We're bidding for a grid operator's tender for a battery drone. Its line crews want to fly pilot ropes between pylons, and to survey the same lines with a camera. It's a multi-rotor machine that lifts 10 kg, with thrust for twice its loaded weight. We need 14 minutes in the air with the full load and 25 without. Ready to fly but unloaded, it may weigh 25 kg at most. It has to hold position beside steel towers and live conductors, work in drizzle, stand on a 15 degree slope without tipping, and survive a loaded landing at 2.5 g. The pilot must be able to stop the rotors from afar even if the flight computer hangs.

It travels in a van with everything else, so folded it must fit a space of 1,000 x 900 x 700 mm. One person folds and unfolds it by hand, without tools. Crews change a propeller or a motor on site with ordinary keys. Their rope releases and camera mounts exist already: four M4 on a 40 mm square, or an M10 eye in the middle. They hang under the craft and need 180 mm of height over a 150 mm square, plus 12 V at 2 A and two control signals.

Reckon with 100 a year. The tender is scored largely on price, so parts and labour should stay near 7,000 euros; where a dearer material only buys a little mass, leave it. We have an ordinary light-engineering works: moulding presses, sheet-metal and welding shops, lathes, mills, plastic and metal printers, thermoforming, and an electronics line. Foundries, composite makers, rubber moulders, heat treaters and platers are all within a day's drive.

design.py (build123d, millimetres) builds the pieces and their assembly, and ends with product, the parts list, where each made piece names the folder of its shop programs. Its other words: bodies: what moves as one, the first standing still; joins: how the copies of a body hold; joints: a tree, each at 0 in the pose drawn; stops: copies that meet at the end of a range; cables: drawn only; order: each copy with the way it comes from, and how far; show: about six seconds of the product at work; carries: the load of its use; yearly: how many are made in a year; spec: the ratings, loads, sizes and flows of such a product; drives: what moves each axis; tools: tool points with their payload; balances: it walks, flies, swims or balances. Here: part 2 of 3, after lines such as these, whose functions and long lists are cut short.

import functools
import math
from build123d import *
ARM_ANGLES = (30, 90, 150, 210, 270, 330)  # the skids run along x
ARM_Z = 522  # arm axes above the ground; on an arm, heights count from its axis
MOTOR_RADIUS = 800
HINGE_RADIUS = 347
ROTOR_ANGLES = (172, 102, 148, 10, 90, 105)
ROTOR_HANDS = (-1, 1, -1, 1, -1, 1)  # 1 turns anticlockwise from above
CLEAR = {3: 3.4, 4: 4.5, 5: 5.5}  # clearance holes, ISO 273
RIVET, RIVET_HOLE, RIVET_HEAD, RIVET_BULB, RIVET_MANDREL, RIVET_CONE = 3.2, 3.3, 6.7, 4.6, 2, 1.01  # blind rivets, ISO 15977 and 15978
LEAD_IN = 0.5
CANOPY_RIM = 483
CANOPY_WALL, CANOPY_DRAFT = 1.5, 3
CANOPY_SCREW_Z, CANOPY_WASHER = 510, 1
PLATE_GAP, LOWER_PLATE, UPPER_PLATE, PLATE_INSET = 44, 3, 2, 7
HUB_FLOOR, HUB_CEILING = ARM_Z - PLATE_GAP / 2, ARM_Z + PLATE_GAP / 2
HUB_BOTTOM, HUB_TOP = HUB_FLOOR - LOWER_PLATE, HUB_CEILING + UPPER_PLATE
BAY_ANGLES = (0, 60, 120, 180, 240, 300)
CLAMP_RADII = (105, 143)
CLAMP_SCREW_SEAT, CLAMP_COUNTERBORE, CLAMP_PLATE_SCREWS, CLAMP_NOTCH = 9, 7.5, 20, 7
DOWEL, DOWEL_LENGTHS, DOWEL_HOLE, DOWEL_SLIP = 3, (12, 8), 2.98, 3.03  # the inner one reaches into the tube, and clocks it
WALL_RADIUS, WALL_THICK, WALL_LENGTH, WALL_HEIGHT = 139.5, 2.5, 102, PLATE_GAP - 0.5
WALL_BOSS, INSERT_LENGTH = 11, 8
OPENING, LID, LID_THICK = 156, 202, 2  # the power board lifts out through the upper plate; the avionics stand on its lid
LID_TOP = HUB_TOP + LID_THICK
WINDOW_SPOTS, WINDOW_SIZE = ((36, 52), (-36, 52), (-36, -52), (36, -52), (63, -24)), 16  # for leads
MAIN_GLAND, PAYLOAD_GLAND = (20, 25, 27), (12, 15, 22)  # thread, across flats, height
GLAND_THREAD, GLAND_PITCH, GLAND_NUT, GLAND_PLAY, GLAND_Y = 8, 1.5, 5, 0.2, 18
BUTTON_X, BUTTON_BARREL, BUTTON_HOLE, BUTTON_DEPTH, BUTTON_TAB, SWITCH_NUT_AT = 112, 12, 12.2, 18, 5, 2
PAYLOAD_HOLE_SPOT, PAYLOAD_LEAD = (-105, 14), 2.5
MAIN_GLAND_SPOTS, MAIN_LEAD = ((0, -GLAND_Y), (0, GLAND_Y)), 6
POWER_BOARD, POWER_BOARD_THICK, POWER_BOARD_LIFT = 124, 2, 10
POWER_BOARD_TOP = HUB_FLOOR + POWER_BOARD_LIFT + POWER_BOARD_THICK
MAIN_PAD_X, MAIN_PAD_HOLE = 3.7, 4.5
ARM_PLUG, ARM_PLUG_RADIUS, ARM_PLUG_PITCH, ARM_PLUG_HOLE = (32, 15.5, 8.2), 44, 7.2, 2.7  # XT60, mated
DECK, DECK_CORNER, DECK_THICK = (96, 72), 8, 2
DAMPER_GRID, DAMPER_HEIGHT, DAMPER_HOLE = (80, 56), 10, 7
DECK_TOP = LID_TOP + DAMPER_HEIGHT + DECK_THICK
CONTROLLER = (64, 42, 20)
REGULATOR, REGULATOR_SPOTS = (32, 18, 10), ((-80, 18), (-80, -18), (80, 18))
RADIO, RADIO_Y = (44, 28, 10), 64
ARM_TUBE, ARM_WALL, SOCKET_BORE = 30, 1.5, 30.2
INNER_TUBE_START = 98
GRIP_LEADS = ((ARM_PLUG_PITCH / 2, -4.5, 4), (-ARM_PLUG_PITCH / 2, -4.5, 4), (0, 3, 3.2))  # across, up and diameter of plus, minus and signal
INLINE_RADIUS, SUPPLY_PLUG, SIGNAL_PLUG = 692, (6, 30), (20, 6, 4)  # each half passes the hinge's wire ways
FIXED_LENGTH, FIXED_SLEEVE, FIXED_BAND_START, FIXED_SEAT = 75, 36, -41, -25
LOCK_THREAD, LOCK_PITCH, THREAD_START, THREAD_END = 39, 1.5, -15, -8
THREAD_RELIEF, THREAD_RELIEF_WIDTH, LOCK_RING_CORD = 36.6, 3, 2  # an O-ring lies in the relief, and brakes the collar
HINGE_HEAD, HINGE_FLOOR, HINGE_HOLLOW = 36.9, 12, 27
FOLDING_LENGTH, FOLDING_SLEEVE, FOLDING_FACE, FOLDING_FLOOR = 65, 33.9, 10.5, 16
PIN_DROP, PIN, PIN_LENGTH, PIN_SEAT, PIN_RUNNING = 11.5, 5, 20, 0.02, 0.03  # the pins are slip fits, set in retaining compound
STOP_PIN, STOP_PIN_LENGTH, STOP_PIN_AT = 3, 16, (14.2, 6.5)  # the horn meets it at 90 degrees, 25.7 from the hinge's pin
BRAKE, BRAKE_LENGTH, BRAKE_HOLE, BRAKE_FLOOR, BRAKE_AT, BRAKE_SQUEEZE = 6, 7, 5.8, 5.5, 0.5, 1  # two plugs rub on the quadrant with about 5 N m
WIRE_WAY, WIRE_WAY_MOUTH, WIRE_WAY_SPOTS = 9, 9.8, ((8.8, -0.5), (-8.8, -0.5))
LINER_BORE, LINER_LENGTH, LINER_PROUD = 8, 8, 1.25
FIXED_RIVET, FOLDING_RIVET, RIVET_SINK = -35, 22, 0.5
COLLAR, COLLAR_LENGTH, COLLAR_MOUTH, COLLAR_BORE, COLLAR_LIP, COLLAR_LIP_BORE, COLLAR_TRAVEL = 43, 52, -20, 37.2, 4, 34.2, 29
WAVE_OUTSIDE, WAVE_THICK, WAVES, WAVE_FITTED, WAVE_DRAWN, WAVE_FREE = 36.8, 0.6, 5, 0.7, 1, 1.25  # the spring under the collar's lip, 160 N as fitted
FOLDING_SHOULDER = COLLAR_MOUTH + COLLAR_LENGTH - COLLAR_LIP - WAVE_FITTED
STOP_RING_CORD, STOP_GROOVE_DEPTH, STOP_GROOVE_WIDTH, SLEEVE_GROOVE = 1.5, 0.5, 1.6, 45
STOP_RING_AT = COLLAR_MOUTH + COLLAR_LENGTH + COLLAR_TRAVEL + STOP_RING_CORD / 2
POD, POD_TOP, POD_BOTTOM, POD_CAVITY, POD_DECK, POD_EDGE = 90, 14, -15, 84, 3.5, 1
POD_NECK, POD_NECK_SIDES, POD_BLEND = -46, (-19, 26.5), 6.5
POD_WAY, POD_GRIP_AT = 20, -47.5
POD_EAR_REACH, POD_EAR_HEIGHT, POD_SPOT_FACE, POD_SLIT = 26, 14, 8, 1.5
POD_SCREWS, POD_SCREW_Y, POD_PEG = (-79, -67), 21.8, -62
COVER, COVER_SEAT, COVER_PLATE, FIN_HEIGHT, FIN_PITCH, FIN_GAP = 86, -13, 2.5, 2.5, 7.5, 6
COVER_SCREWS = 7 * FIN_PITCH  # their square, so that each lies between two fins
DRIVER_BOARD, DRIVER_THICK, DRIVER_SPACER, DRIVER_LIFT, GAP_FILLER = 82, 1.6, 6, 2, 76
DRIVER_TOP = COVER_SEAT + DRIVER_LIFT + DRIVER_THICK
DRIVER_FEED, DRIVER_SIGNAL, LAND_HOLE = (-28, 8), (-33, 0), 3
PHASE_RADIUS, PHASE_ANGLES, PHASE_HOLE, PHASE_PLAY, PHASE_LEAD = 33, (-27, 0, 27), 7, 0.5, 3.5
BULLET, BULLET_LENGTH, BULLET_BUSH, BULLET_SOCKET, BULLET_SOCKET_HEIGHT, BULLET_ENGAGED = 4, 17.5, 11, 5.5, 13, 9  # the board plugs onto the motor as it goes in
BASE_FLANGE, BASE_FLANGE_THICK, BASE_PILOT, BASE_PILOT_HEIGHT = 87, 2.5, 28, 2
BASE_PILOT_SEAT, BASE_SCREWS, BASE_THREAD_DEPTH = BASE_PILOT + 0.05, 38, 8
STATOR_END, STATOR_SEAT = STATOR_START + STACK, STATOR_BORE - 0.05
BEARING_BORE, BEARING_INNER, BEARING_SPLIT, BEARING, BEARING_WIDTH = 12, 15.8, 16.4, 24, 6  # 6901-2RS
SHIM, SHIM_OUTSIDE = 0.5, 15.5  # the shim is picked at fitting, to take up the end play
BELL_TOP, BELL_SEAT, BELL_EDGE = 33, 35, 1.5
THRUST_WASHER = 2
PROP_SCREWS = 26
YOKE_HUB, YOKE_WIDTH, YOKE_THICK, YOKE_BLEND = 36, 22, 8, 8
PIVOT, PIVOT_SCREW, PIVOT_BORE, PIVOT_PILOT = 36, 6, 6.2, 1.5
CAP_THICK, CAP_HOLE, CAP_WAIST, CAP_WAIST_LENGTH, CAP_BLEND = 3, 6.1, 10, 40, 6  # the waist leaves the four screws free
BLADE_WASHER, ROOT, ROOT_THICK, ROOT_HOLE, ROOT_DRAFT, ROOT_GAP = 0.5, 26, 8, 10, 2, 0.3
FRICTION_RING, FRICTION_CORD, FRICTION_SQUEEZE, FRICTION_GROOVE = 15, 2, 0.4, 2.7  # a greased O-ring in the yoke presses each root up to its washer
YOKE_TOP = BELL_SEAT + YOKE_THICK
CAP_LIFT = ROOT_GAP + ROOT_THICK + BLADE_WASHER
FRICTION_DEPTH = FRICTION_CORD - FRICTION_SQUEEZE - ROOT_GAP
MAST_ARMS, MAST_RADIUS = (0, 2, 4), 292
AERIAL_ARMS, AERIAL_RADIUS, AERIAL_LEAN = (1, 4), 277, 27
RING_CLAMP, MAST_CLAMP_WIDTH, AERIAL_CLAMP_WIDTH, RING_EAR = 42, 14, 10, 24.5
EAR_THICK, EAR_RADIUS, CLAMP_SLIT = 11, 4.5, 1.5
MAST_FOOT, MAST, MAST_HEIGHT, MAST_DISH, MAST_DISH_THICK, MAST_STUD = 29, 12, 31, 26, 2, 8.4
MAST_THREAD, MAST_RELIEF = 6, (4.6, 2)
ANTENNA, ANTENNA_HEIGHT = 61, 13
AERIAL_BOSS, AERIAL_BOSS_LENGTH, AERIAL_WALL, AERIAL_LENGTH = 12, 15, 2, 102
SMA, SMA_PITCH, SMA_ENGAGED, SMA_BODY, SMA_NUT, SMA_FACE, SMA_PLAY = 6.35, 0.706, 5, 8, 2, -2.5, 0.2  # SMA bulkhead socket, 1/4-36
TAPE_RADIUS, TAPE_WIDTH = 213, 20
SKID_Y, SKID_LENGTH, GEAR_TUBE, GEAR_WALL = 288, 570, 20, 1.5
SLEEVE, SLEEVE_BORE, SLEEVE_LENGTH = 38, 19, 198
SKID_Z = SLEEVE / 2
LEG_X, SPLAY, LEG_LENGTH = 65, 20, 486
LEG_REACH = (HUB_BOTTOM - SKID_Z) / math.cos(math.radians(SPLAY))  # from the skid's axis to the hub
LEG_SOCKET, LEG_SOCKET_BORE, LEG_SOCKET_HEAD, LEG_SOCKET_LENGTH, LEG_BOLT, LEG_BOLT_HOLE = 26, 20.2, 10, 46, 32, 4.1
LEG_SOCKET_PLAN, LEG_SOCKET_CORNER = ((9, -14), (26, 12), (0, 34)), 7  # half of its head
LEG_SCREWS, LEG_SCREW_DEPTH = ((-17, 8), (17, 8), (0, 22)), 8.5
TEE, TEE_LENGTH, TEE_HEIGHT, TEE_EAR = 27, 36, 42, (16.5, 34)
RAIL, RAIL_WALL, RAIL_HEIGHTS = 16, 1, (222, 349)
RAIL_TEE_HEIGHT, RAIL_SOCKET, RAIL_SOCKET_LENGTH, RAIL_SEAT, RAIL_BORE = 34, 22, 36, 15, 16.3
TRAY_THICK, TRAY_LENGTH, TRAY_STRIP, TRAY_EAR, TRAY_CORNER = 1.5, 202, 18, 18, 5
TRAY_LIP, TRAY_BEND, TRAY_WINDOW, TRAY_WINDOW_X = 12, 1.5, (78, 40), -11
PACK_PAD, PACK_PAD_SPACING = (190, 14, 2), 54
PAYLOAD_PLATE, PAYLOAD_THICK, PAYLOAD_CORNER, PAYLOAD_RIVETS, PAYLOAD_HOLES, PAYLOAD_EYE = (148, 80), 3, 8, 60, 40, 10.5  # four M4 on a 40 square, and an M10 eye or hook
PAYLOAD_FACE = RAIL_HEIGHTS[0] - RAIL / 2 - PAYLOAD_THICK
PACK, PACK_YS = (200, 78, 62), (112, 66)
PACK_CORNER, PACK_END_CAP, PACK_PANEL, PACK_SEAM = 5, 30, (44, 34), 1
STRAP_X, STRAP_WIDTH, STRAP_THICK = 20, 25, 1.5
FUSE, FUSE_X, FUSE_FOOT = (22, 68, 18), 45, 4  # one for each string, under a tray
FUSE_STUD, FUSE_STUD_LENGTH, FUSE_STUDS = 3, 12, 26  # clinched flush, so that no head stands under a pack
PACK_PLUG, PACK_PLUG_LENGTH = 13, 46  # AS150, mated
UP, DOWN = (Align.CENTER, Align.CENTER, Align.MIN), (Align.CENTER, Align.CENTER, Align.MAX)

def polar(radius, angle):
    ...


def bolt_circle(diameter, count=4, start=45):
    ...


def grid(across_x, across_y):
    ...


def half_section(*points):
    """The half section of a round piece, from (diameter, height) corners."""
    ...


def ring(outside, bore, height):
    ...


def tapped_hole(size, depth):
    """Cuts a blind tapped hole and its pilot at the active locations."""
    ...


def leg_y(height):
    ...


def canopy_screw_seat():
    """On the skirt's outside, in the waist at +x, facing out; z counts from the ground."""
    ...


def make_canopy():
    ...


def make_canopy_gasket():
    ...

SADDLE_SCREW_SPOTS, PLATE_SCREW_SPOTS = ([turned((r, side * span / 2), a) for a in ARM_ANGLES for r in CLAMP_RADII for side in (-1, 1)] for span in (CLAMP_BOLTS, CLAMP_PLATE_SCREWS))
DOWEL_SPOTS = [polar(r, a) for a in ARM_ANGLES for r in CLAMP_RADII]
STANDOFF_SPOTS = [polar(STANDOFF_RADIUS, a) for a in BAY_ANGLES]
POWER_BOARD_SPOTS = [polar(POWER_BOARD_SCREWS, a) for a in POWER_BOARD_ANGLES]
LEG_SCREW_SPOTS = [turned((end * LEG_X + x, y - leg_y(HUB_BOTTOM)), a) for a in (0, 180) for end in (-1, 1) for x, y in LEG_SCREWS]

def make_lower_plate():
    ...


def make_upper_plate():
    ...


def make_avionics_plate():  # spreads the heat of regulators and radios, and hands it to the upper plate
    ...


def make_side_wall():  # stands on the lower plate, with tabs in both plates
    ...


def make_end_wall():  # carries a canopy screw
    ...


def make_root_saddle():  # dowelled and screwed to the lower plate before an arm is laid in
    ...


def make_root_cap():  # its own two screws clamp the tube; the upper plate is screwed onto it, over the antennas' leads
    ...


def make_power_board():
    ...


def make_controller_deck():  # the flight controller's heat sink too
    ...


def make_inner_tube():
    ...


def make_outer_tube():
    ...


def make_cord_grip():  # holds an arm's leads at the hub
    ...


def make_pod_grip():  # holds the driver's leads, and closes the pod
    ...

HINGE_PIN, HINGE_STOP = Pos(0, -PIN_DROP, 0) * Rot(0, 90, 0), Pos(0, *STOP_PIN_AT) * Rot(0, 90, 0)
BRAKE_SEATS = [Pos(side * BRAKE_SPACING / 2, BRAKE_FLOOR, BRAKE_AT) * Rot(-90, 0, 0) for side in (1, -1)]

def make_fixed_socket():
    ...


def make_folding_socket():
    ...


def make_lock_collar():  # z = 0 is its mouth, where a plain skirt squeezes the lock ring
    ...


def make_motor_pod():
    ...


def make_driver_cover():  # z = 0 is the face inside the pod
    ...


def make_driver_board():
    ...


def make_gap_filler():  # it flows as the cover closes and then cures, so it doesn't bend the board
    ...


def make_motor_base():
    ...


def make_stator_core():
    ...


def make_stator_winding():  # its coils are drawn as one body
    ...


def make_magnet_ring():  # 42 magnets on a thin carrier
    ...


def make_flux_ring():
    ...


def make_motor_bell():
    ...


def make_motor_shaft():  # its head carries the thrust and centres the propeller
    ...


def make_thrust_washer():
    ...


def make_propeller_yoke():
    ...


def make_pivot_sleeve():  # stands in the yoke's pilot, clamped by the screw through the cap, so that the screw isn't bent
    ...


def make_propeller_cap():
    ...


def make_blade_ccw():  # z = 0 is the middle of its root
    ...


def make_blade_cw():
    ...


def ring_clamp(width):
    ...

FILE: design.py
def make_mast_clamp():
    with BuildPart() as clamp:
        add(ring_clamp(MAST_CLAMP_WIDTH))
        with Locations((0, 0, MAST_FOOT)):
            Cylinder(MAST_CLAMP_WIDTH / 2 - 0.25, MAST_FOOT - FIXED_SLEEVE / 2 - 0.5, align=DOWN)
            Hole(7 / 2, INSERT_LENGTH + 1)  # heat-set insert M6
    return clamp.part


AERIAL_SEAT = Pos(0, 0, -RING_CLAMP / 2) * Rot(0, 180 - AERIAL_LEAN, 0) * Pos(0, 0, AERIAL_BOSS_LENGTH)
SMA_SHOULDER = SMA_FACE - AERIAL_WALL


def make_aerial_clamp():  # the socket slides in from the hub's side with its lead on, and its nut clamps the end wall
    with BuildPart() as clamp:
        add(ring_clamp(AERIAL_CLAMP_WIDTH))
        with Locations(AERIAL_SEAT * Pos(0, 0, SMA_FACE)):
            Box(AERIAL_BOSS, AERIAL_BOSS, AERIAL_BOSS_LENGTH, align=DOWN)
        with Locations(AERIAL_SEAT * Pos(-(SMA_BODY + SMA_PLAY) / 2, 0, SMA_SHOULDER)):
            Box(AERIAL_BOSS, SMA_BODY + SMA_PLAY, SMA_BODY + SMA_PLAY, align=(Align.MIN, Align.CENTER, Align.MAX), mode=Mode.SUBTRACT)
        with BuildSketch(Plane(AERIAL_SEAT).offset(SMA_SHOULDER)):
            SlotCenterPoint((AERIAL_BOSS, 0), (0, 0), SMA + SMA_PLAY)
        extrude(amount=AERIAL_WALL, mode=Mode.SUBTRACT)
        Cylinder(FIXED_SLEEVE / 2, 2 * AERIAL_BOSS, rotation=(0, 90, 0), mode=Mode.SUBTRACT)
    return clamp.part


def make_antenna_mast():  # z = 0 bears on the clamp
    neck, (relief, width) = MAST_HEIGHT - MAST_DISH_THICK, MAST_RELIEF
    with BuildPart() as mast:
        revolve(half_section(
            (0, -MAST_STUD), (MAST_THREAD - 1.2, -MAST_STUD), (MAST_THREAD, 0.6 - MAST_STUD), (MAST_THREAD, -width), (relief, -width), (relief, 0), (MAST, 0),
            (MAST, neck - 3), (MAST_DISH, neck), (MAST_DISH, MAST_HEIGHT), (0, MAST_HEIGHT)), Axis.Z)
    return mast.part


# ================================================================ landing gear: z runs up a leg, and +y toward the middle
LEG_TILT = Rot(-SPLAY, 0, 0)
LEG_BOLT_AT = LEG_LENGTH + LEG_SOCKET_HEAD - LEG_BOLT


def leg_socket_head():
    """The outline of the socket's head, seen along the leg."""
    with BuildSketch() as head:
        Polygon(*LEG_SOCKET_PLAN, *[(-x, y) for x, y in LEG_SOCKET_PLAN[-2::-1]], align=None)
        fillet(head.vertices(), LEG_SOCKET_CORNER)
    return head.sketch


def make_leg_socket():  # its slanted face bears on the hub, and meets the leg's axis at z = 0
    hub = LEG_TILT.inverse()
    with BuildPart() as socket:
        extrude(Plane.XY.offset(-LEG_SOCKET_HEAD) * leg_socket_head(), amount=3 * LEG_SOCKET_HEAD, dir=(0, 0, 1))
        split(bisect_by=Plane(hub), keep=Keep.BOTTOM)
        with Locations(Pos(0, 0, -LEG_SOCKET_LENGTH) * Rot(180, 0, 0)):
            Cylinder(LEG_SOCKET / 2, LEG_SOCKET_LENGTH - LEG_SOCKET_HEAD, align=DOWN)
            CounterSinkHole(LEG_SOCKET_BORE / 2, LEG_SOCKET_BORE / 2 + LEAD_IN, LEG_SOCKET_LENGTH - LEG_SOCKET_HEAD, 90)
        with Locations(Pos(0, 0, -LEG_BOLT) * Rot(0, 90, 0)):
            Hole(LEG_BOLT_HOLE / 2)
        with Locations(*[hub * Pos(x, y) for x, y in LEG_SCREWS]):
            tapped_hole(4, LEG_SCREW_DEPTH)
    return socket.part


def make_leg():
    with BuildPart() as leg:
        add(ring(GEAR_TUBE, GEAR_TUBE - 2 * GEAR_WALL, LEG_LENGTH))
        with Locations(Pos(0, 0, LEG_BOLT_AT) * Rot(0, 90, 0)):
            Hole(LEG_BOLT_HOLE / 2)
    return leg.part


def make_skid():
    return ring(GEAR_TUBE, GEAR_TUBE - 2 * GEAR_WALL, SKID_LENGTH)


def make_skid_sleeve():  # its bore is stretched over the skid
    return ring(SLEEVE, SLEEVE_BORE, SLEEVE_LENGTH)


LEG_FOOT = LEG_REACH - LEG_SOCKET_HEAD - LEG_LENGTH


def make_skid_tee():  # two screws draw the slit shut on leg and skid
    with BuildPart() as tee:
        Cylinder(TEE / 2, TEE_LENGTH, rotation=(0, 90, 0))
        Cylinder(TEE / 2 - 0.25, TEE_HEIGHT, align=UP)
        with BuildSketch(Plane.XZ):
            with Locations((0, TEE_EAR[1])):
                SlotCenterToCenter(2 * TEE_EAR[0], 2 * EAR_RADIUS)
        extrude(amount=EAR_THICK / 2, both=True)
        Cylinder(GEAR_TUBE / 2, TEE_LENGTH, rotation=(0, 90, 0), mode=Mode.SUBTRACT)
        with Locations((0, 0, TEE_HEIGHT)):
            CounterSinkHole(GEAR_TUBE / 2, GEAR_TUBE / 2 + LEAD_IN, TEE_HEIGHT - LEG_FOOT, 90)
        Box(2 * TEE_LENGTH, CLAMP_SLIT, TEE_HEIGHT, align=UP, mode=Mode.SUBTRACT)
        with Locations(*[Pos(side * TEE_EAR[0], 0, TEE_EAR[1]) * Rot(90, 0, 0) for side in (-1, 1)]):
            Hole(CLEAR[3] / 2)
    return tee.part


def make_rail_tee():
    rail = LEG_TILT.inverse() * Rot(-90, 0, 0) * Pos(0, 0, RAIL_SOCKET_LENGTH)
    with BuildPart() as tee:
        Cylinder(TEE / 2, RAIL_TEE_HEIGHT)
        with Locations(rail):
            Cylinder(RAIL_SOCKET / 2, RAIL_SOCKET_LENGTH, align=DOWN)
            CounterSinkHole(RAIL_BORE / 2, RAIL_BORE / 2 + LEAD_IN, RAIL_SOCKET_LENGTH - RAIL_SEAT, 90)
        with BuildSketch(Plane.YZ):
            SlotCenterPoint((-TEE_EAR[0] / 2, 0), (-TEE_EAR[0], 0), 2 * EAR_RADIUS)
        extrude(amount=EAR_THICK / 2, both=True)
        Hole(GEAR_TUBE / 2)
        Box(CLAMP_SLIT, TEE, RAIL_TEE_HEIGHT, align=(Align.CENTER, Align.MAX, Align.CENTER), mode=Mode.SUBTRACT)
        with Locations(Pos(0, -TEE_EAR[0], 0) * Rot(0, 90, 0)):
            Hole(CLEAR[3] / 2)
    return tee.part


def rail_length(tier):
    return round(2 * (leg_y(RAIL_HEIGHTS[tier]) - RAIL_SEAT) - 0.6)


def tray_rivet_y(tier):
    return PACK_YS[tier] + PACK[1] / 2 + TRAY_EAR / 2


def rail(tier):
    with BuildPart() as tube:
        add(ring(RAIL, RAIL - 2 * RAIL_WALL, rail_length(tier)))
        with Locations(*[Pos(0, RAIL / 2, rail_length(tier) / 2 + side * tray_rivet_y(tier)) * Rot(-90, 0, 0) for side in (-1, 1)]):
            Hole(RIVET_HOLE / 2, 2 * RAIL_WALL)
    return tube.part


def make_lower_rail():
    with BuildPart() as tube:
        add(rail(0))
        with Locations(*[Pos(0, -RAIL / 2, (rail_length(0) + side * PAYLOAD_RIVETS) / 2) * Rot(90, 0, 0) for side in (-1, 1)]):
            Hole(RIVET_HOLE / 2, 2 * RAIL_WALL)
    return tube.part


def make_upper_rail():
    return rail(1)


def tray_plan(tier, length, rounded):
    """A bed of that length for each pack, joined by a strip on each rail; rounded also rounds the beds' ends."""
    with BuildSketch() as plan:
        with GridLocations(0, 2 * PACK_YS[tier], 1, 2):
            Rectangle(length, PACK[1])
            with Locations((TRAY_WINDOW_X, 0)):
                Rectangle(*TRAY_WINDOW, mode=Mode.SUBTRACT)
        with GridLocations(2 * LEG_X, 0, 2, 1):
            Rectangle(TRAY_STRIP, 2 * tray_rivet_y(tier) + TRAY_EAR)
        fillet(plan.vertices().filter_by(lambda v: rounded or abs(v.X) < length / 2 - 1), TRAY_CORNER)
        with Locations(*grid(2 * LEG_X, 2 * tray_rivet_y(tier))):
            Circle(RIVET_HOLE / 2, mode=Mode.SUBTRACT)
        with Locations(*[(FUSE_X, side * FUSE_STUDS / 2 - PACK_YS[tier]) for side in (-1, 1)]):
            Circle(FUSE_STUD / 2, mode=Mode.SUBTRACT)
    return plan.sketch


def tray(tier):
    """A lip at each end of a bed holds its pack fore and aft."""
    flat, outer = TRAY_LENGTH - 2 * TRAY_BEND, TRAY_BEND + TRAY_THICK
    with BuildPart() as lip:
        with BuildSketch(Plane.XZ):
            with Locations((flat / 2, outer)):
                Circle(outer)
                Circle(TRAY_BEND, mode=Mode.SUBTRACT)
                Rectangle(outer, outer, align=(Align.MIN, Align.MAX), mode=Mode.INTERSECT)
            with Locations((TRAY_LENGTH / 2, outer)):
                Rectangle(TRAY_THICK, TRAY_LIP - outer, align=Align.MIN)
        extrude(amount=PACK[1] / 2, both=True)
        fillet(lip.edges().filter_by(Axis.X).group_by(Axis.Z)[-1], TRAY_CORNER)
    with BuildPart() as plate:
        extrude(tray_plan(tier, flat, False), amount=TRAY_THICK)
        with Locations(*[Pos(0, side * PACK_YS[tier]) * Rot(0, 0, end) for side in (-1, 1) for end in (0, 180)]):
            add(lip.part)
    return plate.part


def make_lower_tray():
    return tray(0)


def make_upper_tray():
    return tray(1)


def make_payload_plate():  # under the lower rails, on the craft's axis
    with BuildPart() as plate:
        with BuildSketch():
            RectangleRounded(*PAYLOAD_PLATE, PAYLOAD_CORNER)
        extrude(amount=PAYLOAD_THICK)
        Hole(PAYLOAD_EYE / 2)
        with Locations(*grid(PAYLOAD_HOLES, PAYLOAD_HOLES)):
            Hole(CLEAR[4] / 2)
        with Locations(*grid(2 * LEG_X, PAYLOAD_RIVETS)):
            Hole(RIVET_HOLE / 2)
    return plate.part


# ================================================================ standard parts and bought units
def screw(size, length, head, height, key, button=False):
    with BuildPart() as piece:
        Cylinder(head / 2, height, align=UP)
        fillet(piece.edges().sort_by(Axis.Z)[-1], 0.85 * height if button else 0.1 * size)
        Cylinder(size / 2, length, align=DOWN)
        with BuildSketch(Plane.XY.offset(height)):
            RegularPolygon(key / 2, 6, major_radius=False)
        extrude(amount=-0.55 * height, mode=Mode.SUBTRACT)
    return piece.part


def cap_screw(size, length):  # ISO 4762
    return screw(size, length, *{3: (5.5, 3, 2.5), 4: (7, 4, 3)}[size])


def button_screw(size, length):  # ISO 7380
    return screw(size, length, *{3: (5.7, 1.65, 2), 4: (7.6, 2.2, 2.5), 5: (9.5, 2.75, 3), 6: (10.5, 3.3, 4)}[size], button=True)


def lock_nut(size):  # ISO 10511
    flats, hexagon, height = {3: (5.5, 2.4, 4), 4: (7, 3.2, 5)}[size]
    with BuildPart() as nut:
        with BuildSketch():
            RegularPolygon(flats / 2, 6, major_radius=False)
        extrude(amount=hexagon)
        Cylinder(0.47 * flats, height, align=UP)
        Hole(size / 2)
    return nut.part


def dowel_pin(size, length):  # ISO 2338
    with BuildPart() as pin:
        Cylinder(size / 2, length, align=UP)
        chamfer(pin.edges().filter_by(GeomType.CIRCLE), 0.1 * size)
    return pin.part


def blind_rivet(grip, countersunk=False):  # as set: its body, and the mandrel that stays in it
    rim, crown, cone = (0.15, 0.25, RIVET_CONE) if countersunk else (0.45, 1.3, 0)
    bore, back, tail = RIVET_MANDREL / 2, -grip, -grip - RIVET
    with BuildPart() as body:
        with BuildSketch(Plane.XZ):
            with BuildLine():
                Polyline((RIVET_HEAD / 2, rim), (RIVET_HEAD / 2, 0), (RIVET / 2, -cone), (RIVET / 2, back))
                Spline((RIVET / 2, back), (RIVET_BULB / 2, back - 0.4 * RIVET), (0.54 * RIVET, tail), tangents=((1, 0), (-0.2, -1)))
                Polyline((0.54 * RIVET, tail), (bore, tail), (bore, crown))
                ThreePointArc((bore, crown), (0.32 * RIVET_HEAD, rim + 0.72 * (crown - rim)), (RIVET_HEAD / 2, rim))
            make_face()
        revolve(axis=Axis.Z)
    with BuildPart() as mandrel:
        with Locations((0, 0, tail)):
            Cylinder(bore, 0.3 * crown - tail, align=UP)
            Cylinder(0.46 * RIVET, 0.4 * RIVET, align=DOWN)
        fillet(mandrel.edges().group_by(Axis.Z)[0], 0.25 * RIVET)
    return body.part, mandrel.part


def insert(size):  # brass, heat-set
    with BuildPart() as piece:
        Cylinder((size + 1) / 2, INSERT_LENGTH, align=DOWN)
        Hole(size / 2)
    return piece.part


def standoff(length):
    with BuildPart() as piece:
        with BuildSketch():
            RegularPolygon(5.5 / 2, 6, major_radius=False)
        extrude(amount=length)
        Hole(3 / 2)
    return piece.part


def make_wave_spring():  # drawn a little into the collar's lip, which presses it nearly flat
    rise = (WAVE_DRAWN - WAVE_THICK) / 2
    rims = [Edge.make_spline([(*polar(d / 2, a), rise + polar(rise, WAVES * a)[0]) for a in range(0, 360, 9)], periodic=True) for d in (COLLAR_LIP_BORE, WAVE_OUTSIDE)]
    with BuildPart() as spring:
        extrude(Face.make_surface_from_curves(*rims), amount=WAVE_THICK, dir=(0, 0, 1))
    return spring.part


def make_brake_plug():
    with BuildPart() as plug:
        Cylinder(BRAKE / 2, BRAKE_LENGTH, align=UP)
        chamfer(plug.edges().sort_by(Axis.Z)[0], BRAKE_SQUEEZE)
    return plug.part


def make_phase_socket():  # z = 0 is the board's top
    with BuildPart() as socket:
        Cylinder(BULLET_SOCKET / 2, BULLET_SOCKET_HEIGHT, align=UP)
        Cylinder(LAND_HOLE / 2 - 0.05, DRIVER_THICK, align=DOWN)
        with Locations((0, 0, BULLET_SOCKET_HEIGHT)):
            CounterSinkHole(BULLET / 2, BULLET / 2 + LEAD_IN, BULLET_ENGAGED + 1, 90)
    return socket.part


def make_phase_plug():  # z = 0 is its tip
    with BuildPart() as plug:
        Cylinder(BULLET / 2, BULLET_LENGTH, align=UP)
        chamfer(plug.edges().sort_by(Axis.Z)[0], LEAD_IN)
    return plug.part


def gland(size, flats, height, lead, spacing):
    """Body, dome and two-hole seal as one, and the lock nut; z = 0 bears on the plate"""
    with BuildPart() as body:
        with BuildSketch():
            RegularPolygon(flats / 2, 6, major_radius=False)
        extrude(amount=0.64 * height)
        Cylinder(0.48 * flats, height, align=UP)
        fillet(body.edges().sort_by(Axis.Z)[-1], 0.18 * flats)
        Cylinder(size / 2, GLAND_THREAD, align=DOWN)
        with Locations((0, 0, 0.3 * height)):
            Cylinder((spacing + lead) / 2 + 0.5, height, align=DOWN, mode=Mode.SUBTRACT)
        with GridLocations(spacing, 0, 2, 1):
            Hole(lead / 2)
    with BuildPart() as nut:
        with BuildSketch(Plane.XY.offset(-LOWER_PLATE)):
            RegularPolygon(flats / 2 + 1, 6, major_radius=False)
            Circle(size / 2, mode=Mode.SUBTRACT)
        extrude(amount=-GLAND_NUT)
    return body.part, nut.part


def o_ring(bore, cord):
    with BuildPart() as piece:
        Torus((bore + cord) / 2, cord / 2)
    return piece.part


def grommet(hole, bore, panel):  # z = 0 is the plate's top
    outside, flange = hole + 3, 2
    with BuildPart() as piece:
        with Locations((0, 0, flange / 2), (0, 0, -panel - flange / 2)):
            Cylinder(outside / 2, flange)
        fillet(piece.edges(), 0.4 * flange)
        Cylinder(hole / 2, panel, align=DOWN)
        Hole(bore / 2)
        rims = piece.edges().filter_by(GeomType.CIRCLE).filter_by(lambda e: abs(e.radius - bore / 2) < 0.01).sort_by(Axis.Z)
        fillet([rims[0], rims[-1]], 0.2 * flange)
    return piece.part


def make_damper():  # z = 0 is the avionics plate's top
    top = DAMPER_HEIGHT + DECK_THICK
    with BuildPart() as piece:
        revolve(half_section(
            (4, -LID_THICK - 1.5), (10, -LID_THICK - 1.5), (10, -LID_THICK), (DAMPER_HOLE, -LID_THICK), (DAMPER_HOLE, 0), (10, 0), (14, 3), (14, DAMPER_HEIGHT - 3),
            (10, DAMPER_HEIGHT), (DAMPER_HOLE, DAMPER_HEIGHT), (DAMPER_HOLE, top), (10, top), (10, top + 1.5), (4, top + 1.5), (4, DAMPER_HEIGHT - 1), (10, DAMPER_HEIGHT / 2), (4, 1)), Axis.Z)
    return piece.part


def make_arming_switch():  # z = 0 is the panel's face
    with BuildPart() as body:
        Cylinder(14 / 2, 1.5, align=UP)
        chamfer(body.edges().sort_by(Axis.Z)[-1], 0.8)
        Cylinder(BUTTON_BARREL / 2, BUTTON_BARREL, align=DOWN)
        Cylinder(BUTTON_BARREL / 2 - 1, BUTTON_DEPTH, align=DOWN)
        with Locations((-2.5, 0, -BUTTON_DEPTH), (2.5, 0, -BUTTON_DEPTH)):  # solder tabs
            Box(0.5, 2.2, BUTTON_TAB, align=DOWN)
            with Locations((0, 0, 2 - BUTTON_TAB)):
                Cylinder(0.6, 1, rotation=(0, 90, 0), mode=Mode.SUBTRACT)
        with Locations((0, 0, -2.6)):
            Cylinder(9.2 / 2, 9, align=UP, mode=Mode.SUBTRACT)
    return body.part


def make_arming_button():
    with BuildPart() as button:
        with Locations((0, 0, -1)):
            Cylinder(9 / 2, 2.8, align=UP)
        fillet(button.edges().sort_by(Axis.Z)[-1], 0.25)
    return button.part


def make_switch_nut():
    with BuildPart() as nut:
        with BuildSketch(Plane.XY.offset(-SWITCH_NUT_AT)):
            RegularPolygon(14 / 2, 6, major_radius=False)
            Circle(BUTTON_BARREL / 2 + 0.04, mode=Mode.SUBTRACT)
        extrude(amount=-3)
    return nut.part


def case(size, edge):
    with BuildPart() as unit:
        Box(*size, align=UP)
        fillet(unit.edges(), edge)
    return unit.part


def make_battery():  # with the seams of its end caps, and of the panel where its leads come out
    with BuildPart() as pack:
        add(case(PACK, PACK_CORNER))
        with BuildSketch(*[Plane.YZ.offset(side * (PACK[0] / 2 - PACK_END_CAP)) for side in (-1, 1)]):
            with Locations((0, PACK[2] / 2)):
                Rectangle(*PACK[1:])
                RectangleRounded(PACK[1] - PACK_SEAM, PACK[2] - PACK_SEAM, PACK_CORNER - PACK_SEAM / 2, mode=Mode.SUBTRACT)
        extrude(amount=PACK_SEAM / 2, both=True, mode=Mode.SUBTRACT)
        with BuildSketch(Plane.YZ.offset(-PACK[0] / 2)):
            with Locations((0, PACK[2] / 2)):
                RectangleRounded(*PACK_PANEL, PACK_CORNER)
        extrude(amount=PACK_SEAM / 2, mode=Mode.SUBTRACT)
    return pack.part


def make_main_fuse():
    with BuildPart() as holder:
        add(case(FUSE, 1))
        with Locations(*[Pos(0, side * FUSE_STUDS / 2) * Rot(180, 0, 0) for side in (-1, 1)]):
            CounterBoreHole(CLEAR[FUSE_STUD] / 2, 10 / 2, FUSE[2] - FUSE_FOOT)
    return holder.part


def make_antenna():
    with BuildPart() as antenna:
        with BuildSketch(Plane.XZ):
            with BuildLine():
                Polyline((0, ANTENNA_HEIGHT), (0, 0), (ANTENNA / 2 - 4, 0), (ANTENNA / 2, 4), (ANTENNA / 2, 8))
                Spline((ANTENNA / 2, 8), (0, ANTENNA_HEIGHT), tangents=((-1, 1), (-1, 0)), tangent_scalars=(0.5, 1))
            make_face()
        revolve(axis=Axis.Z)
    return antenna.part


def make_aerial_socket():  # right-angled, crimped on its lead; z = 0 is the aerial's foot
    with BuildPart() as socket:
        with Locations((0, 0, SMA_SHOULDER)):
            Box(SMA_BODY, SMA_BODY, SMA_BODY, align=DOWN)
            Cylinder(SMA / 2, SMA_ENGAGED - SMA_SHOULDER, align=UP)
        with Locations(Pos(0, 0, SMA_SHOULDER - SMA_BODY / 2) * Rot(0, 90, 0)):
            Cylinder(3.5 / 2, SMA_BODY, align=UP)
    return socket.part


def make_aerial_nut():
    with BuildPart() as nut:
        with BuildSketch(Plane.XY.offset(SMA_FACE)):
            RegularPolygon(SMA_BODY / 2, 6, major_radius=False)
            Circle(SMA / 2, mode=Mode.SUBTRACT)
        extrude(amount=SMA_NUT)
    return nut.part


def make_aerial():  # screws onto its socket
    with BuildPart() as whip:
        revolve(half_section((0, SMA_ENGAGED), (SMA, SMA_ENGAGED), (SMA, 0), (11, 0), (11, 40), (8.5, AERIAL_LENGTH - 2), (5, AERIAL_LENGTH), (0, AERIAL_LENGTH)), Axis.Z)
    return whip.part


def make_aerial_boot():
    with BuildPart() as boot:
        revolve(half_section((11, 2), (15, 2), (19, 7), (19, 24), (14, 30), (11, 30)), Axis.Z)
    return boot.part


def make_cable_tape():  # round the tube and the antenna's lead, which lies at +y
    def wrap(grow):
        radius, lead = ARM_TUBE / 2 + grow, Vector(0, ARM_TUBE / 2 + 1.4)
        lean = math.degrees(math.asin((ARM_TUBE / 2 - 1.4) / lead.Y))
        with BuildSketch() as outline:
            Circle(radius)
            with Locations(lead):
                Circle(1.4 + grow)
            Polygon(polar(radius, lean), lead + Vector(polar(1.4 + grow, lean)), lead + Vector(polar(1.4 + grow, 180 - lean)), polar(radius, 180 - lean), align=None)
        return outline.sketch

    with BuildPart() as tape:
        extrude(wrap(1.2), amount=TAPE_WIDTH / 2, both=True)
        extrude(wrap(0), amount=TAPE_WIDTH / 2, both=True, mode=Mode.SUBTRACT)
    return tape.part


def make_battery_strap():  # round a pack and its bed; z = 0 is the pack's underside
    bed = PACK_PAD[2] + TRAY_THICK
    with BuildPart() as strap:
        with BuildSketch(Plane.YZ):
            with Locations((0, (PACK[2] - bed) / 2)):
                RectangleRounded(PACK[1] + 2 * STRAP_THICK, PACK[2] + bed + 2 * STRAP_THICK, 2 * STRAP_THICK)
                Rectangle(PACK[1], PACK[2] + bed, mode=Mode.SUBTRACT)
        extrude(amount=STRAP_WIDTH / 2, both=True)
    return strap.part


def make_pack_plug():  # along z; plug and socket are drawn mated, as one
    half = PACK_PLUG_LENGTH / 2
    with BuildPart() as plug:
        revolve(half_section((0, -half), (9, -half), (PACK_PLUG, 6 - half), (PACK_PLUG, -1), (11, -1), (11, 1), (PACK_PLUG, 1), (PACK_PLUG, half - 6), (9, half), (0, half)), Axis.Z)
    return plug.part


def make_skid_plug():  # z = 0 is the tube's end
    bore, deep, skin = GEAR_TUBE / 2 - GEAR_WALL, 11, 1.2
    with BuildPart() as plug:
        Cylinder(GEAR_TUBE / 2, 3, align=UP)
        fillet(plug.edges().sort_by(Axis.Z)[-1], skin)
        Cylinder(bore - skin, deep, align=DOWN)
        with Locations(*[(0, 0, -deep * (k + 1) / 4.6) for k in range(4)]):  # ribs, which fold back in the tube
            Cylinder(bore + 0.3, 0.9, align=UP)
        Cylinder(bore - 2 * skin, deep, align=DOWN, mode=Mode.SUBTRACT)
    return plug.part


# ================================================================ places
ALONG = Plane.YZ.location  # lays a piece's z along an arm
FLIP = Rot(180, 0, 0)
ARMS = [Pos(0, 0, ARM_Z) * Rot(0, 0, a) for a in ARM_ANGLES]
HINGES = [arm * Pos(HINGE_RADIUS, 0, 0) * ALONG for arm in ARMS]
PODS = [arm * Pos(MOTOR_RADIUS, 0, 0) for arm in ARMS]
MOTORS = [pod * Pos(0, 0, POD_TOP) for pod in PODS]
ROTORS = [motor * Rot(0, 0, turn - a) for motor, turn, a in zip(MOTORS, ROTOR_ANGLES, ARM_ANGLES)]
PIVOTS = [[rotor * Rot(0, 0, half) * Pos(PIVOT, 0, YOKE_TOP) for half in (0, 180)] for rotor in ROTORS]
MAST_CLAMPS = [ARMS[k] * Pos(MAST_RADIUS, 0, 0) for k in MAST_ARMS]
AERIAL_CLAMPS = [ARMS[k] * Pos(AERIAL_RADIUS, 0, 0) for k in AERIAL_ARMS]
CLAMPS = [arm * Pos(r, 0, 0) for arm in ARMS for r in CLAMP_RADII]
PHASES = [motor * Pos(*polar(PHASE_RADIUS, a)) for motor in MOTORS for a in PHASE_ANGLES]
PHASE_TIP = DRIVER_TOP + BULLET_SOCKET_HEIGHT - BULLET_ENGAGED - POD_TOP
INLINE_PLUGS = [[arm * Pos(INLINE_RADIUS, across, -up) for across, up, _ in GRIP_LEADS] for arm in ARMS]
SKIDS = [Rot(0, 0, a) * Pos(0, -SKID_Y, SKID_Z) for a in (0, 180)]
LEGS = [skid * Pos(end * LEG_X, 0, 0) * LEG_TILT for skid in SKIDS for end in (-1, 1)]
RAIL_TEES = [leg * Pos(0, 0, (z - SKID_Z) / math.cos(math.radians(SPLAY))) for z in RAIL_HEIGHTS for leg in LEGS]
TRAY_TOPS = [z + RAIL / 2 + TRAY_THICK for z in RAIL_HEIGHTS]
PACKS = [Pos(0, side * y, z + PACK_PAD[2]) for y, z in zip(PACK_YS, TRAY_TOPS) for side in (-1, 1)]
FUSES = [Pos(FUSE_X, -y, z - TRAY_THICK - FUSE[2]) for y, z in zip(PACK_YS, TRAY_TOPS)]
CANOPY_SCREWS = [Rot(0, 0, a) * canopy_screw_seat() for a in (0, 180)]
LOOP_X = -135  # the packs' leads hang in loops in front of them
RED_PLUGS = [Plane(at, z_dir=way).location for at, way in (
    ((LOOP_X, -64, 156), (0, 2, -1)), ((LOOP_X, 174, 210), (1, -1, -0.6)), ((LOOP_X, -18, 274), (0, 2, -1)), ((-105, 209, 313), (0, 0, -1)))]
BLACK_PLUGS = [PACKS[k] * Pos(-55, 22, PACK[2] + PACK_PLUG / 2 + 3) * Rot(0, 90, 0) for k in (0, 2)]
PAYLOAD_PLUG = Pos(LOOP_X, 10, 448)
BALANCE_PLUGS = [pack * Pos(-PACK[0] / 2 - 13, -8, 8) for pack in PACKS]

MAIN_GLANDS, PAYLOAD_GLAND_AT = [Pos(x, y, HUB_BOTTOM) * FLIP for x, y in MAIN_GLAND_SPOTS], Pos(*PAYLOAD_HOLE_SPOT, HUB_BOTTOM) * Rot(0, 0, 90) * FLIP
ARMING = Pos(BUTTON_X, 0, HUB_BOTTOM) * FLIP
SIDES = [Rot(0, 90, 0), Rot(0, -90, 0)]
RIVETS = {
    "Socket": [hinge * Pos(0, 0, FIXED_RIVET) * side * Pos(0, 0, LOCK_THREAD / 2) for hinge in HINGES for side in SIDES],
    "Flush": [hinge * Pos(0, 0, FOLDING_RIVET) * Rot(turn, 0, 0) * Pos(0, 0, HINGE_HEAD / 2 - RIVET_SINK) for hinge in HINGES for turn in (-90, 90)],
    "Payload": [Pos(x, y, PAYLOAD_FACE) * FLIP for x, y in grid(2 * LEG_X, PAYLOAD_RIVETS)],
    "Tray": [Pos(x, y, TRAY_TOPS[tier]) for tier in (0, 1) for x, y in grid(2 * LEG_X, 2 * tray_rivet_y(tier))]}


def spot(place, x=0, y=0, z=0):
    return tuple(round(v, 2) for v in (place * Pos(x, y, z)).position)


def way(place, x, y, z):
    return tuple(round(v, 4) for v in (place * Pos(x, y, z)).position - place.position)


if __name__ == "__main__":
    saddle, root_cap, inner_tube, outer_tube, fixed, folding = make_root_saddle(), make_root_cap(), make_inner_tube(), make_outer_tube(), make_fixed_socket(), make_folding_socket()
    collar, wave_spring, brake_plug, liner = make_lock_collar(), make_wave_spring(), make_brake_plug(), ring(WIRE_WAY + 0.2, LINER_BORE, LINER_LENGTH)
    lock_ring, stop_ring = o_ring(THREAD_RELIEF, LOCK_RING_CORD), o_ring(FOLDING_SLEEVE - 2 * STOP_GROOVE_DEPTH, STOP_RING_CORD)
    pod, cover, driver, gap_filler, driver_spacer = make_motor_pod(), make_driver_cover(), make_driver_board(), make_gap_filler(), ring(DRIVER_SPACER, 3.2, DRIVER_LIFT)
    base, core, winding, magnets = make_motor_base(), make_stator_core(), make_stator_winding(), make_magnet_ring()
    flux, bell, shaft, thrust_washer = make_flux_ring(), make_motor_bell(), make_motor_shaft(), make_thrust_washer()
    yoke, cap, blade_ccw, blade_cw, pivot_sleeve = make_propeller_yoke(), make_propeller_cap(), make_blade_ccw(), make_blade_cw(), make_pivot_sleeve()
    side_wall, end_wall, damper = make_side_wall(), make_end_wall(), make_damper()
    main_gland, payload_gland, window_grommet = gland(*MAIN_GLAND, MAIN_LEAD, 2 * MAIN_PAD_X), gland(*PAYLOAD_GLAND, PAYLOAD_LEAD, PAYLOAD_LEAD + 0.5), grommet(WINDOW_SIZE, 11, LID_THICK)
    mast_clamp, mast, antenna, tape = make_mast_clamp(), make_antenna_mast(), make_antenna(), make_cable_tape()
    aerial_clamp, aerial_socket, aerial_nut, aerial, boot = make_aerial_clamp(), make_aerial_socket(), make_aerial_nut(), make_aerial(), make_aerial_boot()
    leg_socket, leg, skid, sleeve, skid_plug = make_leg_socket(), make_leg(), make_skid(), make_skid_sleeve(), make_skid_plug()
    skid_tee, rail_tee, lower_rail, upper_rail = make_skid_tee(), make_rail_tee(), make_lower_rail(), make_upper_rail()
    pack, pack_pad, strap, pack_plug, balance_plug = make_battery(), Box(*PACK_PAD, align=DOWN), make_battery_strap(), make_pack_plug(), case((7, 19, 20), 1)
    arm_plug, regulator, radio = case(ARM_PLUG, 1), case(REGULATOR, 1), case(RADIO, 1.5)
    inner_ring, outer_ring = ring(BEARING_INNER, BEARING_BORE, BEARING_WIDTH), ring(BEARING, BEARING_SPLIT, BEARING_WIDTH)
    shim, blade_washer, friction_ring = ring(SHIM_OUTSIDE, BEARING_BORE + 0.1, SHIM), ring(YOKE_WIDTH, ROOT_HOLE + 0.2, BLADE_WASHER), o_ring(FRICTION_RING, FRICTION_CORD)
    canopy_washer, cord_grip, pod_grip, fuse = ring(8, 4.1, CANOPY_WASHER), make_cord_grip(), make_pod_grip(), make_main_fuse()
    phase_bush, phase_plug, phase_socket = ring(PHASE_HOLE - 0.05, BULLET, BULLET_BUSH), make_phase_plug(), make_phase_socket()
    supply_plug, signal_plug = Cylinder(SUPPLY_PLUG[0] / 2, SUPPLY_PLUG[1], rotation=(0, 90, 0)), case(SIGNAL_PLUG, 0.5)
    m3x6, m3x8, m3x12, m3x16, m4x10, m4x12 = button_screw(3, 6), button_screw(3, 8), button_screw(3, 12), cap_screw(3, 16), button_screw(4, 10), button_screw(4, 12)
    m4x14, m4x16, m4x35, m5x10, m6x20 = cap_screw(4, 14), cap_screw(4, 16), cap_screw(4, 35), button_screw(5, 10), button_screw(PIVOT_SCREW, 20)
    m3_nut, m4_nut, m4_insert, m6_insert, stud = lock_nut(3), lock_nut(4), insert(4), insert(6), Cylinder(FUSE_STUD / 2, FUSE_STUD_LENGTH, align=UP)
    long_standoff, short_standoff, hinge_pin, stop_pin = standoff(PLATE_GAP), standoff(POWER_BOARD_LIFT), dowel_pin(PIN, PIN_LENGTH), dowel_pin(STOP_PIN, STOP_PIN_LENGTH)
    root_dowel, saddle_dowel = (dowel_pin(DOWEL, length) for length in DOWEL_LENGTHS)
    tube_bore = ARM_TUBE / 2 - ARM_WALL
    socket_rivet, payload_rivet = blind_rivet(LOCK_THREAD / 2 - tube_bore + 0.1), blind_rivet(PAYLOAD_THICK + RAIL_WALL + 0.25)
    flush_rivet, tray_rivet = blind_rivet(HINGE_HEAD / 2 - RIVET_SINK - tube_bore + 0.1, True), blind_rivet(TRAY_THICK + RAIL_WALL + 0.25)
    bearing_heights = (0, STATOR_END - BEARING_WIDTH)
    pivots = [place for pair in PIVOTS for place in pair]
    ears = ([t * Pos(side * TEE_EAR[0], 0, TEE_EAR[1]) * Rot(90, 0, 0) for t in LEGS for side in (-1, 1)]
            + [t * Pos(0, -TEE_EAR[0], 0) * Rot(0, -90, 0) for t in RAIL_TEES] + [c * Pos(0, -RING_EAR, 0) for c in MAST_CLAMPS + AERIAL_CLAMPS])
    leg_bolts = [place * Pos(0, 0, LEG_REACH - LEG_BOLT) * SIDES[k % 2] for k, place in enumerate(LEGS)]
    blade_lift = Pos(0, 0, ROOT_GAP + ROOT_THICK / 2)

    assembly = Compound(children=[
        Pos(0, 0, HUB_BOTTOM) * make_lower_plate(),  # Lower plate-1
        Pos(0, 0, HUB_CEILING) * make_upper_plate(),  # Upper plate-1
        Pos(0, 0, HUB_TOP) * make_avionics_plate(),  # Avionics plate-1
        Pos(0, 0, CANOPY_RIM) * make_canopy(),  # Canopy-1
        Pos(0, 0, HUB_TOP) * make_canopy_gasket(),  # Canopy gasket-1
        *[Rot(0, 0, a) * Pos(WALL_RADIUS, 0, HUB_FLOOR) * side_wall for a in BAY_ANGLES if a % 180],  # Side wall
        *[Rot(0, 0, a) * Pos(WALL_RADIUS, 0, HUB_FLOOR) * end_wall for a in (0, 180)],  # End wall
        *[place * Pos(0, 0, -CANOPY_WALL) * m4_insert for place in CANOPY_SCREWS],  # Wall insert
        *[place * canopy_washer for place in CANOPY_SCREWS],  # Canopy washer
        *[place * Pos(0, 0, CANOPY_WASHER) * m4x10 for place in CANOPY_SCREWS],  # Canopy screw
        *[Pos(x, y, HUB_FLOOR) * long_standoff for x, y in STANDOFF_SPOTS],  # Hub standoff
        *[Pos(x, y, z) * turn * m3x8 for z, turn in ((HUB_BOTTOM, FLIP), (LID_TOP, Rot())) for x, y in STANDOFF_SPOTS],  # Standoff screw
        *[place * FLIP * ALONG * saddle for place in CLAMPS],  # Root saddle
        *[Pos(x, y, HUB_BOTTOM) * root_dowel for x, y in DOWEL_SPOTS[::2]],  # Root dowel
        *[Pos(x, y, HUB_BOTTOM) * saddle_dowel for x, y in DOWEL_SPOTS[1::2]],  # Saddle dowel
        *[Pos(x, y, HUB_BOTTOM) * FLIP * m4x12 for x, y in SADDLE_SCREW_SPOTS],  # Saddle screw
        *[place * ALONG * root_cap for place in CLAMPS],  # Root cap
        *[Pos(x, y, ARM_Z + CLAMP_SCREW_SEAT) * m4x16 for x, y in SADDLE_SCREW_SPOTS],  # Clamp screw
        *[Pos(x, y, HUB_TOP) * m4x10 for x, y in PLATE_SCREW_SPOTS],  # Plate screw
        Pos(0, 0, HUB_FLOOR + POWER_BOARD_LIFT) * make_power_board(),  # Power board-1
        *[Pos(x, y, HUB_FLOOR) * short_standoff for x, y in POWER_BOARD_SPOTS],  # Board standoff
        *[Pos(x, y, z) * turn * m3x6 for z, turn in ((HUB_BOTTOM, FLIP), (POWER_BOARD_TOP, Rot())) for x, y in POWER_BOARD_SPOTS],  # Board screw
        *[Rot(0, 0, a) * Pos(ARM_PLUG_RADIUS + ARM_PLUG[0] / 2, 0, POWER_BOARD_TOP) * arm_plug for a in ARM_ANGLES],  # Arm plug
        *[place * main_gland[0] for place in MAIN_GLANDS],  # Main gland
        *[place * main_gland[1] for place in MAIN_GLANDS],  # Main gland nut
        PAYLOAD_GLAND_AT * payload_gland[0],  # Payload gland-1
        PAYLOAD_GLAND_AT * payload_gland[1],  # Payload gland nut-1
        *[Pos(x, y, LID_TOP) * window_grommet for x, y in WINDOW_SPOTS],  # Window grommet
        ARMING * make_arming_switch(),  # Arming switch-1
        ARMING * make_arming_button(),  # Arming button-1
        ARMING * Pos(0, 0, SWITCH_NUT_AT - LOWER_PLATE) * make_switch_nut(),  # Switch nut-1
        *[Pos(x, y, LID_TOP) * damper for x, y in grid(*DAMPER_GRID)],  # Damper
        Pos(0, 0, LID_TOP + DAMPER_HEIGHT) * make_controller_deck(),  # Controller deck-1
        Pos(0, 0, DECK_TOP) * case(CONTROLLER, 2),  # Flight controller-1
        *[Pos(x, y, LID_TOP) * regulator for x, y in REGULATOR_SPOTS[:2]],  # Regulator 5 V
        Pos(*REGULATOR_SPOTS[2], LID_TOP) * regulator,  # Regulator 12 V-1
        *[Pos(0, side * RADIO_Y, LID_TOP) * radio for side in (1, -1)],  # Radio
        *[arm * Pos(INNER_TUBE_START, 0, 0) * ALONG * inner_tube for arm in ARMS],  # Inner tube
        *[arm * Pos(INNER_TUBE_START, 0, 0) * ALONG * cord_grip for arm in ARMS],  # Cord grip
        *[hinge * fixed for hinge in HINGES],  # Fixed socket
        *[place * socket_rivet[0] for place in RIVETS["Socket"]],  # Socket rivet
        *[place * socket_rivet[1] for place in RIVETS["Socket"]],  # Socket rivet mandrel
        *[hinge * Pos(0, 0, THREAD_START - THREAD_RELIEF_WIDTH / 2) * lock_ring for hinge in HINGES],  # Lock ring
        *[hinge * HINGE_PIN * Pos(0, 0, -PIN_LENGTH / 2) * hinge_pin for hinge in HINGES],  # Hinge pin
        *[hinge * HINGE_STOP * Pos(0, 0, -STOP_PIN_LENGTH / 2) * stop_pin for hinge in HINGES],  # Stop pin
        *[hinge * seat * brake_plug for hinge in HINGES for seat in BRAKE_SEATS],  # Brake plug
        *[hinge * Pos(x, y, z) * liner for z in (LINER_PROUD - LINER_LENGTH, FOLDING_FACE - LINER_PROUD) for hinge in HINGES for x, y in WIRE_WAY_SPOTS],  # Wire liner
        *[hinge * folding for hinge in HINGES],  # Folding socket
        *[place * flush_rivet[0] for place in RIVETS["Flush"]],  # Flush rivet
        *[place * flush_rivet[1] for place in RIVETS["Flush"]],  # Flush rivet mandrel
        *[hinge * Pos(0, 0, FOLDING_SHOULDER) * wave_spring for hinge in HINGES],  # Wave spring
        *[hinge * Pos(0, 0, COLLAR_MOUTH) * collar for hinge in HINGES],  # Lock collar
        *[hinge * Pos(0, 0, STOP_RING_AT) * stop_ring for hinge in HINGES],  # Stop ring
        *[hinge * Pos(0, 0, FOLDING_FLOOR) * outer_tube for hinge in HINGES],  # Outer tube
        *[place * supply_plug for places in INLINE_PLUGS for place in places[:2]],  # Supply plug
        *[places[2] * Pos(0, 0, -SIGNAL_PLUG[2] / 2) * signal_plug for places in INLINE_PLUGS],  # Signal plug
        *[place * pod for place in PODS],  # Motor pod
        *[place * Pos(x, POD_SCREW_Y, POD_EAR_HEIGHT / 2) * m4x14 for place in PODS for x in POD_SCREWS],  # Pod screw
        *[place * Pos(POD_PEG, POD_NECK_SIDES[0], 0) * Rot(90, 0, 0) * m3x6 for place in PODS],  # Locating screw
        *[place * Pos(POD_GRIP_AT, 0, 0) * Rot(180, 0, 0) * ALONG * pod_grip for place in PODS],  # Pod grip
        *[place * Pos(0, 0, DRIVER_TOP - DRIVER_THICK) * driver for place in PODS],  # Driver board
        *[place * Pos(0, 0, DRIVER_TOP - POD_TOP) * phase_socket for place in PHASES],  # Phase socket
        *[place * Pos(x, y, COVER_SEAT) * driver_spacer for place in PODS for x, y in grid(COVER_SCREWS, COVER_SCREWS)],  # Driver spacer
        *[place * Pos(0, 0, COVER_SEAT) * gap_filler for place in PODS],  # Gap filler
        *[place * Pos(0, 0, COVER_SEAT) * cover for place in PODS],  # Driver cover
        *[place * Pos(x, y, COVER_SEAT - COVER_PLATE) * FLIP * m3x12 for place in PODS for x, y in grid(COVER_SCREWS, COVER_SCREWS)],  # Cover screw
        *[motor * base for motor in MOTORS],  # Motor base
        *[motor * Pos(x, y, -POD_DECK) * FLIP * m4x10 for motor in MOTORS for x, y in bolt_circle(BASE_SCREWS)],  # Motor screw
        *[place * Pos(0, 0, BASE_FLANGE_THICK - BULLET_BUSH) * phase_bush for place in PHASES],  # Phase bush
        *[place * Pos(0, 0, PHASE_TIP) * phase_plug for place in PHASES],  # Phase plug
        *[motor * core for motor in MOTORS],  # Stator core
        *[motor * winding for motor in MOTORS],  # Stator winding
        *[motor * Pos(0, 0, z) * outer_ring for motor in MOTORS for z in bearing_heights],  # Bearing outer ring
        *[rotor * Pos(0, 0, z) * inner_ring for rotor in ROTORS for z in bearing_heights],  # Bearing inner ring
        *[rotor * Pos(0, 0, STATOR_END) * shim for rotor in ROTORS],  # Shim
        *[rotor * shaft for rotor in ROTORS],  # Motor shaft
        *[rotor * bell for rotor in ROTORS],  # Motor bell
        *[rotor * flux for rotor in ROTORS],  # Flux ring
        *[rotor * magnets for rotor in ROTORS],  # Magnet ring
        *[rotor * Pos(0, 0, -THRUST_WASHER) * thrust_washer for rotor in ROTORS],  # Thrust washer
        *[rotor * Pos(0, 0, -THRUST_WASHER) * FLIP * m5x10 for rotor in ROTORS],  # Thrust screw
        *[rotor * Pos(0, 0, BELL_SEAT) * yoke for rotor in ROTORS],  # Propeller yoke
        *[rotor * Pos(x, y, YOKE_TOP) * m4x14 for rotor in ROTORS for x, y in bolt_circle(PROP_SCREWS)],  # Propeller screw
        *[place * Pos(0, 0, -PIVOT_PILOT) * pivot_sleeve for place in pivots],  # Pivot sleeve
        *[place * Pos(0, 0, CAP_LIFT - BLADE_WASHER) * blade_washer for place in pivots],  # Blade washer
        *[place * blade_lift * blade_cw for pair, hand in zip(PIVOTS, ROTOR_HANDS) if hand < 0 for place in pair],  # Blade CW
        *[place * blade_lift * blade_ccw for pair, hand in zip(PIVOTS, ROTOR_HANDS) if hand > 0 for place in pair],  # Blade CCW
        *[place * Pos(0, 0, (ROOT_GAP - FRICTION_DEPTH) / 2) * friction_ring for place in pivots],  # Friction ring
        *[rotor * Pos(0, 0, YOKE_TOP + CAP_LIFT) * cap for rotor in ROTORS],  # Propeller cap
        *[place * Pos(0, 0, CAP_LIFT + CAP_THICK) * m6x20 for place in pivots],  # Pivot screw
        *[place * mast_clamp for place in MAST_CLAMPS],  # Mast clamp
        *[place * Pos(0, 0, MAST_FOOT) * m6_insert for place in MAST_CLAMPS],  # Mast insert
        *[place * Pos(0, 0, MAST_FOOT) * mast for place in MAST_CLAMPS],  # Antenna mast
        *[place * Pos(0, 0, MAST_FOOT + MAST_HEIGHT) * antenna for place in MAST_CLAMPS],  # Antenna
        *[ARMS[k] * Pos(TAPE_RADIUS, 0, 0) * ALONG * tape for k in MAST_ARMS],  # Cable tape
        *[place * aerial_clamp for place in AERIAL_CLAMPS],  # Aerial clamp
        *[place * AERIAL_SEAT * aerial_socket for place in AERIAL_CLAMPS],  # Aerial socket
        *[place * AERIAL_SEAT * aerial_nut for place in AERIAL_CLAMPS],  # Aerial nut
        *[place * AERIAL_SEAT * aerial for place in AERIAL_CLAMPS],  # Aerial
        *[place * AERIAL_SEAT * boot for place in AERIAL_CLAMPS],  # Aerial boot
        *[place * Pos(0, 0, LEG_REACH) * leg_socket for place in LEGS],  # Leg socket
        *[Pos(x, y, HUB_FLOOR) * m4x10 for x, y in LEG_SCREW_SPOTS],  # Leg socket screw
        *[place * Pos(0, 0, LEG_FOOT) * leg for place in LEGS],  # Leg
        *[place * Pos(0, 0, -LEG_SOCKET / 2) * FLIP * m4x35 for place in leg_bolts],  # Leg bolt
        *[place * Pos(0, 0, LEG_SOCKET / 2) * m4_nut for place in leg_bolts],  # Leg nut
        *[place * skid_tee for place in LEGS],  # Skid tee
        *[place * Pos(-SKID_LENGTH / 2, 0, 0) * ALONG * skid for place in SKIDS],  # Skid
        *[place * side * Pos(0, 0, SKID_LENGTH / 2 - SLEEVE_LENGTH) * sleeve for place in SKIDS for side in SIDES],  # Skid sleeve
        *[place * side * Pos(0, 0, SKID_LENGTH / 2) * skid_plug for place in SKIDS for side in SIDES],  # Skid plug
        *[place * rail_tee for place in RAIL_TEES],  # Rail tee
        *[place * Pos(0, 0, EAR_THICK / 2) * m3x16 for place in ears],  # Ear screw
        *[place * FLIP * Pos(0, 0, EAR_THICK / 2) * m3_nut for place in ears],  # Ear nut
        *[Pos(end * LEG_X, rail_length(0) / 2, RAIL_HEIGHTS[0]) * Rot(90, 0, 0) * lower_rail for end in (-1, 1)],  # Lower rail
        *[Pos(end * LEG_X, rail_length(1) / 2, RAIL_HEIGHTS[1]) * Rot(90, 0, 0) * upper_rail for end in (-1, 1)],  # Upper rail
        Pos(0, 0, TRAY_TOPS[0] - TRAY_THICK) * make_lower_tray(),  # Lower tray-1
        Pos(0, 0, TRAY_TOPS[1] - TRAY_THICK) * make_upper_tray(),  # Upper tray-1
        *[place * tray_rivet[0] for place in RIVETS["Tray"]],  # Tray rivet
        *[place * tray_rivet[1] for place in RIVETS["Tray"]],  # Tray rivet mandrel
        Pos(0, 0, PAYLOAD_FACE) * make_payload_plate(),  # Payload plate-1
        *[place * payload_rivet[0] for place in RIVETS["Payload"]],  # Payload rivet
        *[place * payload_rivet[1] for place in RIVETS["Payload"]],  # Payload rivet mandrel
        *[place * fuse for place in FUSES],  # Main fuse
        *[place * Pos(0, side * FUSE_STUDS / 2, FUSE[2] + TRAY_THICK) * FLIP * stud for place in FUSES for side in (-1, 1)],  # Fuse stud
        *[place * Pos(0, side * FUSE_STUDS / 2, FUSE[2] - FUSE_FOOT) * FLIP * m3_nut for place in FUSES for side in (-1, 1)],  # Fuse nut
        *[place * Pos(0, side * PACK_PAD_SPACING / 2, 0) * pack_pad for place in PACKS for side in (-1, 1)],  # Pack pad
        *[place * pack for place in PACKS],  # Battery
        *[place * balance_plug for place in BALANCE_PLUGS],  # Balance plug
        *[place * Pos(STRAP_X, 0, 0) * strap for place in PACKS],  # Battery strap
        *[place * pack_plug for place in RED_PLUGS],  # Red plug
        *[place * pack_plug for place in BLACK_PLUGS],  # Black plug
        PAYLOAD_PLUG * Pos(0, 0, -22) * case((14, 22, 22), 3),  # Payload plug-1
    ])


# ================================================================ leads
def lead(d, colour, corners, arm=None, after=None):
    """A lead along straights and bends of over three diameters; from corner number after, it lies on that arm."""
    corners = [Vector(c) for c in corners]
    ways = [(b - a).normalized() for a, b in zip(corners, corners[1:])]
    points = [(0, corners[0], ways[0])]
    for k in range(1, len(ways)):
        bend = 3.15 * d * math.tan(math.radians(ways[k - 1].get_angle(ways[k])) / 2)
        points += [(k, corners[k] - ways[k - 1] * bend, ways[k - 1]), (k, corners[k] + ways[k] * bend, ways[k])] if bend > 1 else [(k, corners[k], ways[k])]
    points.append((len(ways), corners[-1], ways[-1]))
    points = [p for p, last in zip(points, [None, *points]) if not last or (p[1] - last[1]).length > 1]
    return {"d": d, "finish": f"{colour} plastic", "through": [
        [arm if arm and k >= after else "frame", [round(v, 2) for v in at], [round(v, 3) for v in toward]] for k, at, toward in points]}


def on(place, *corners):
    return [spot(place, *corner) for corner in corners]
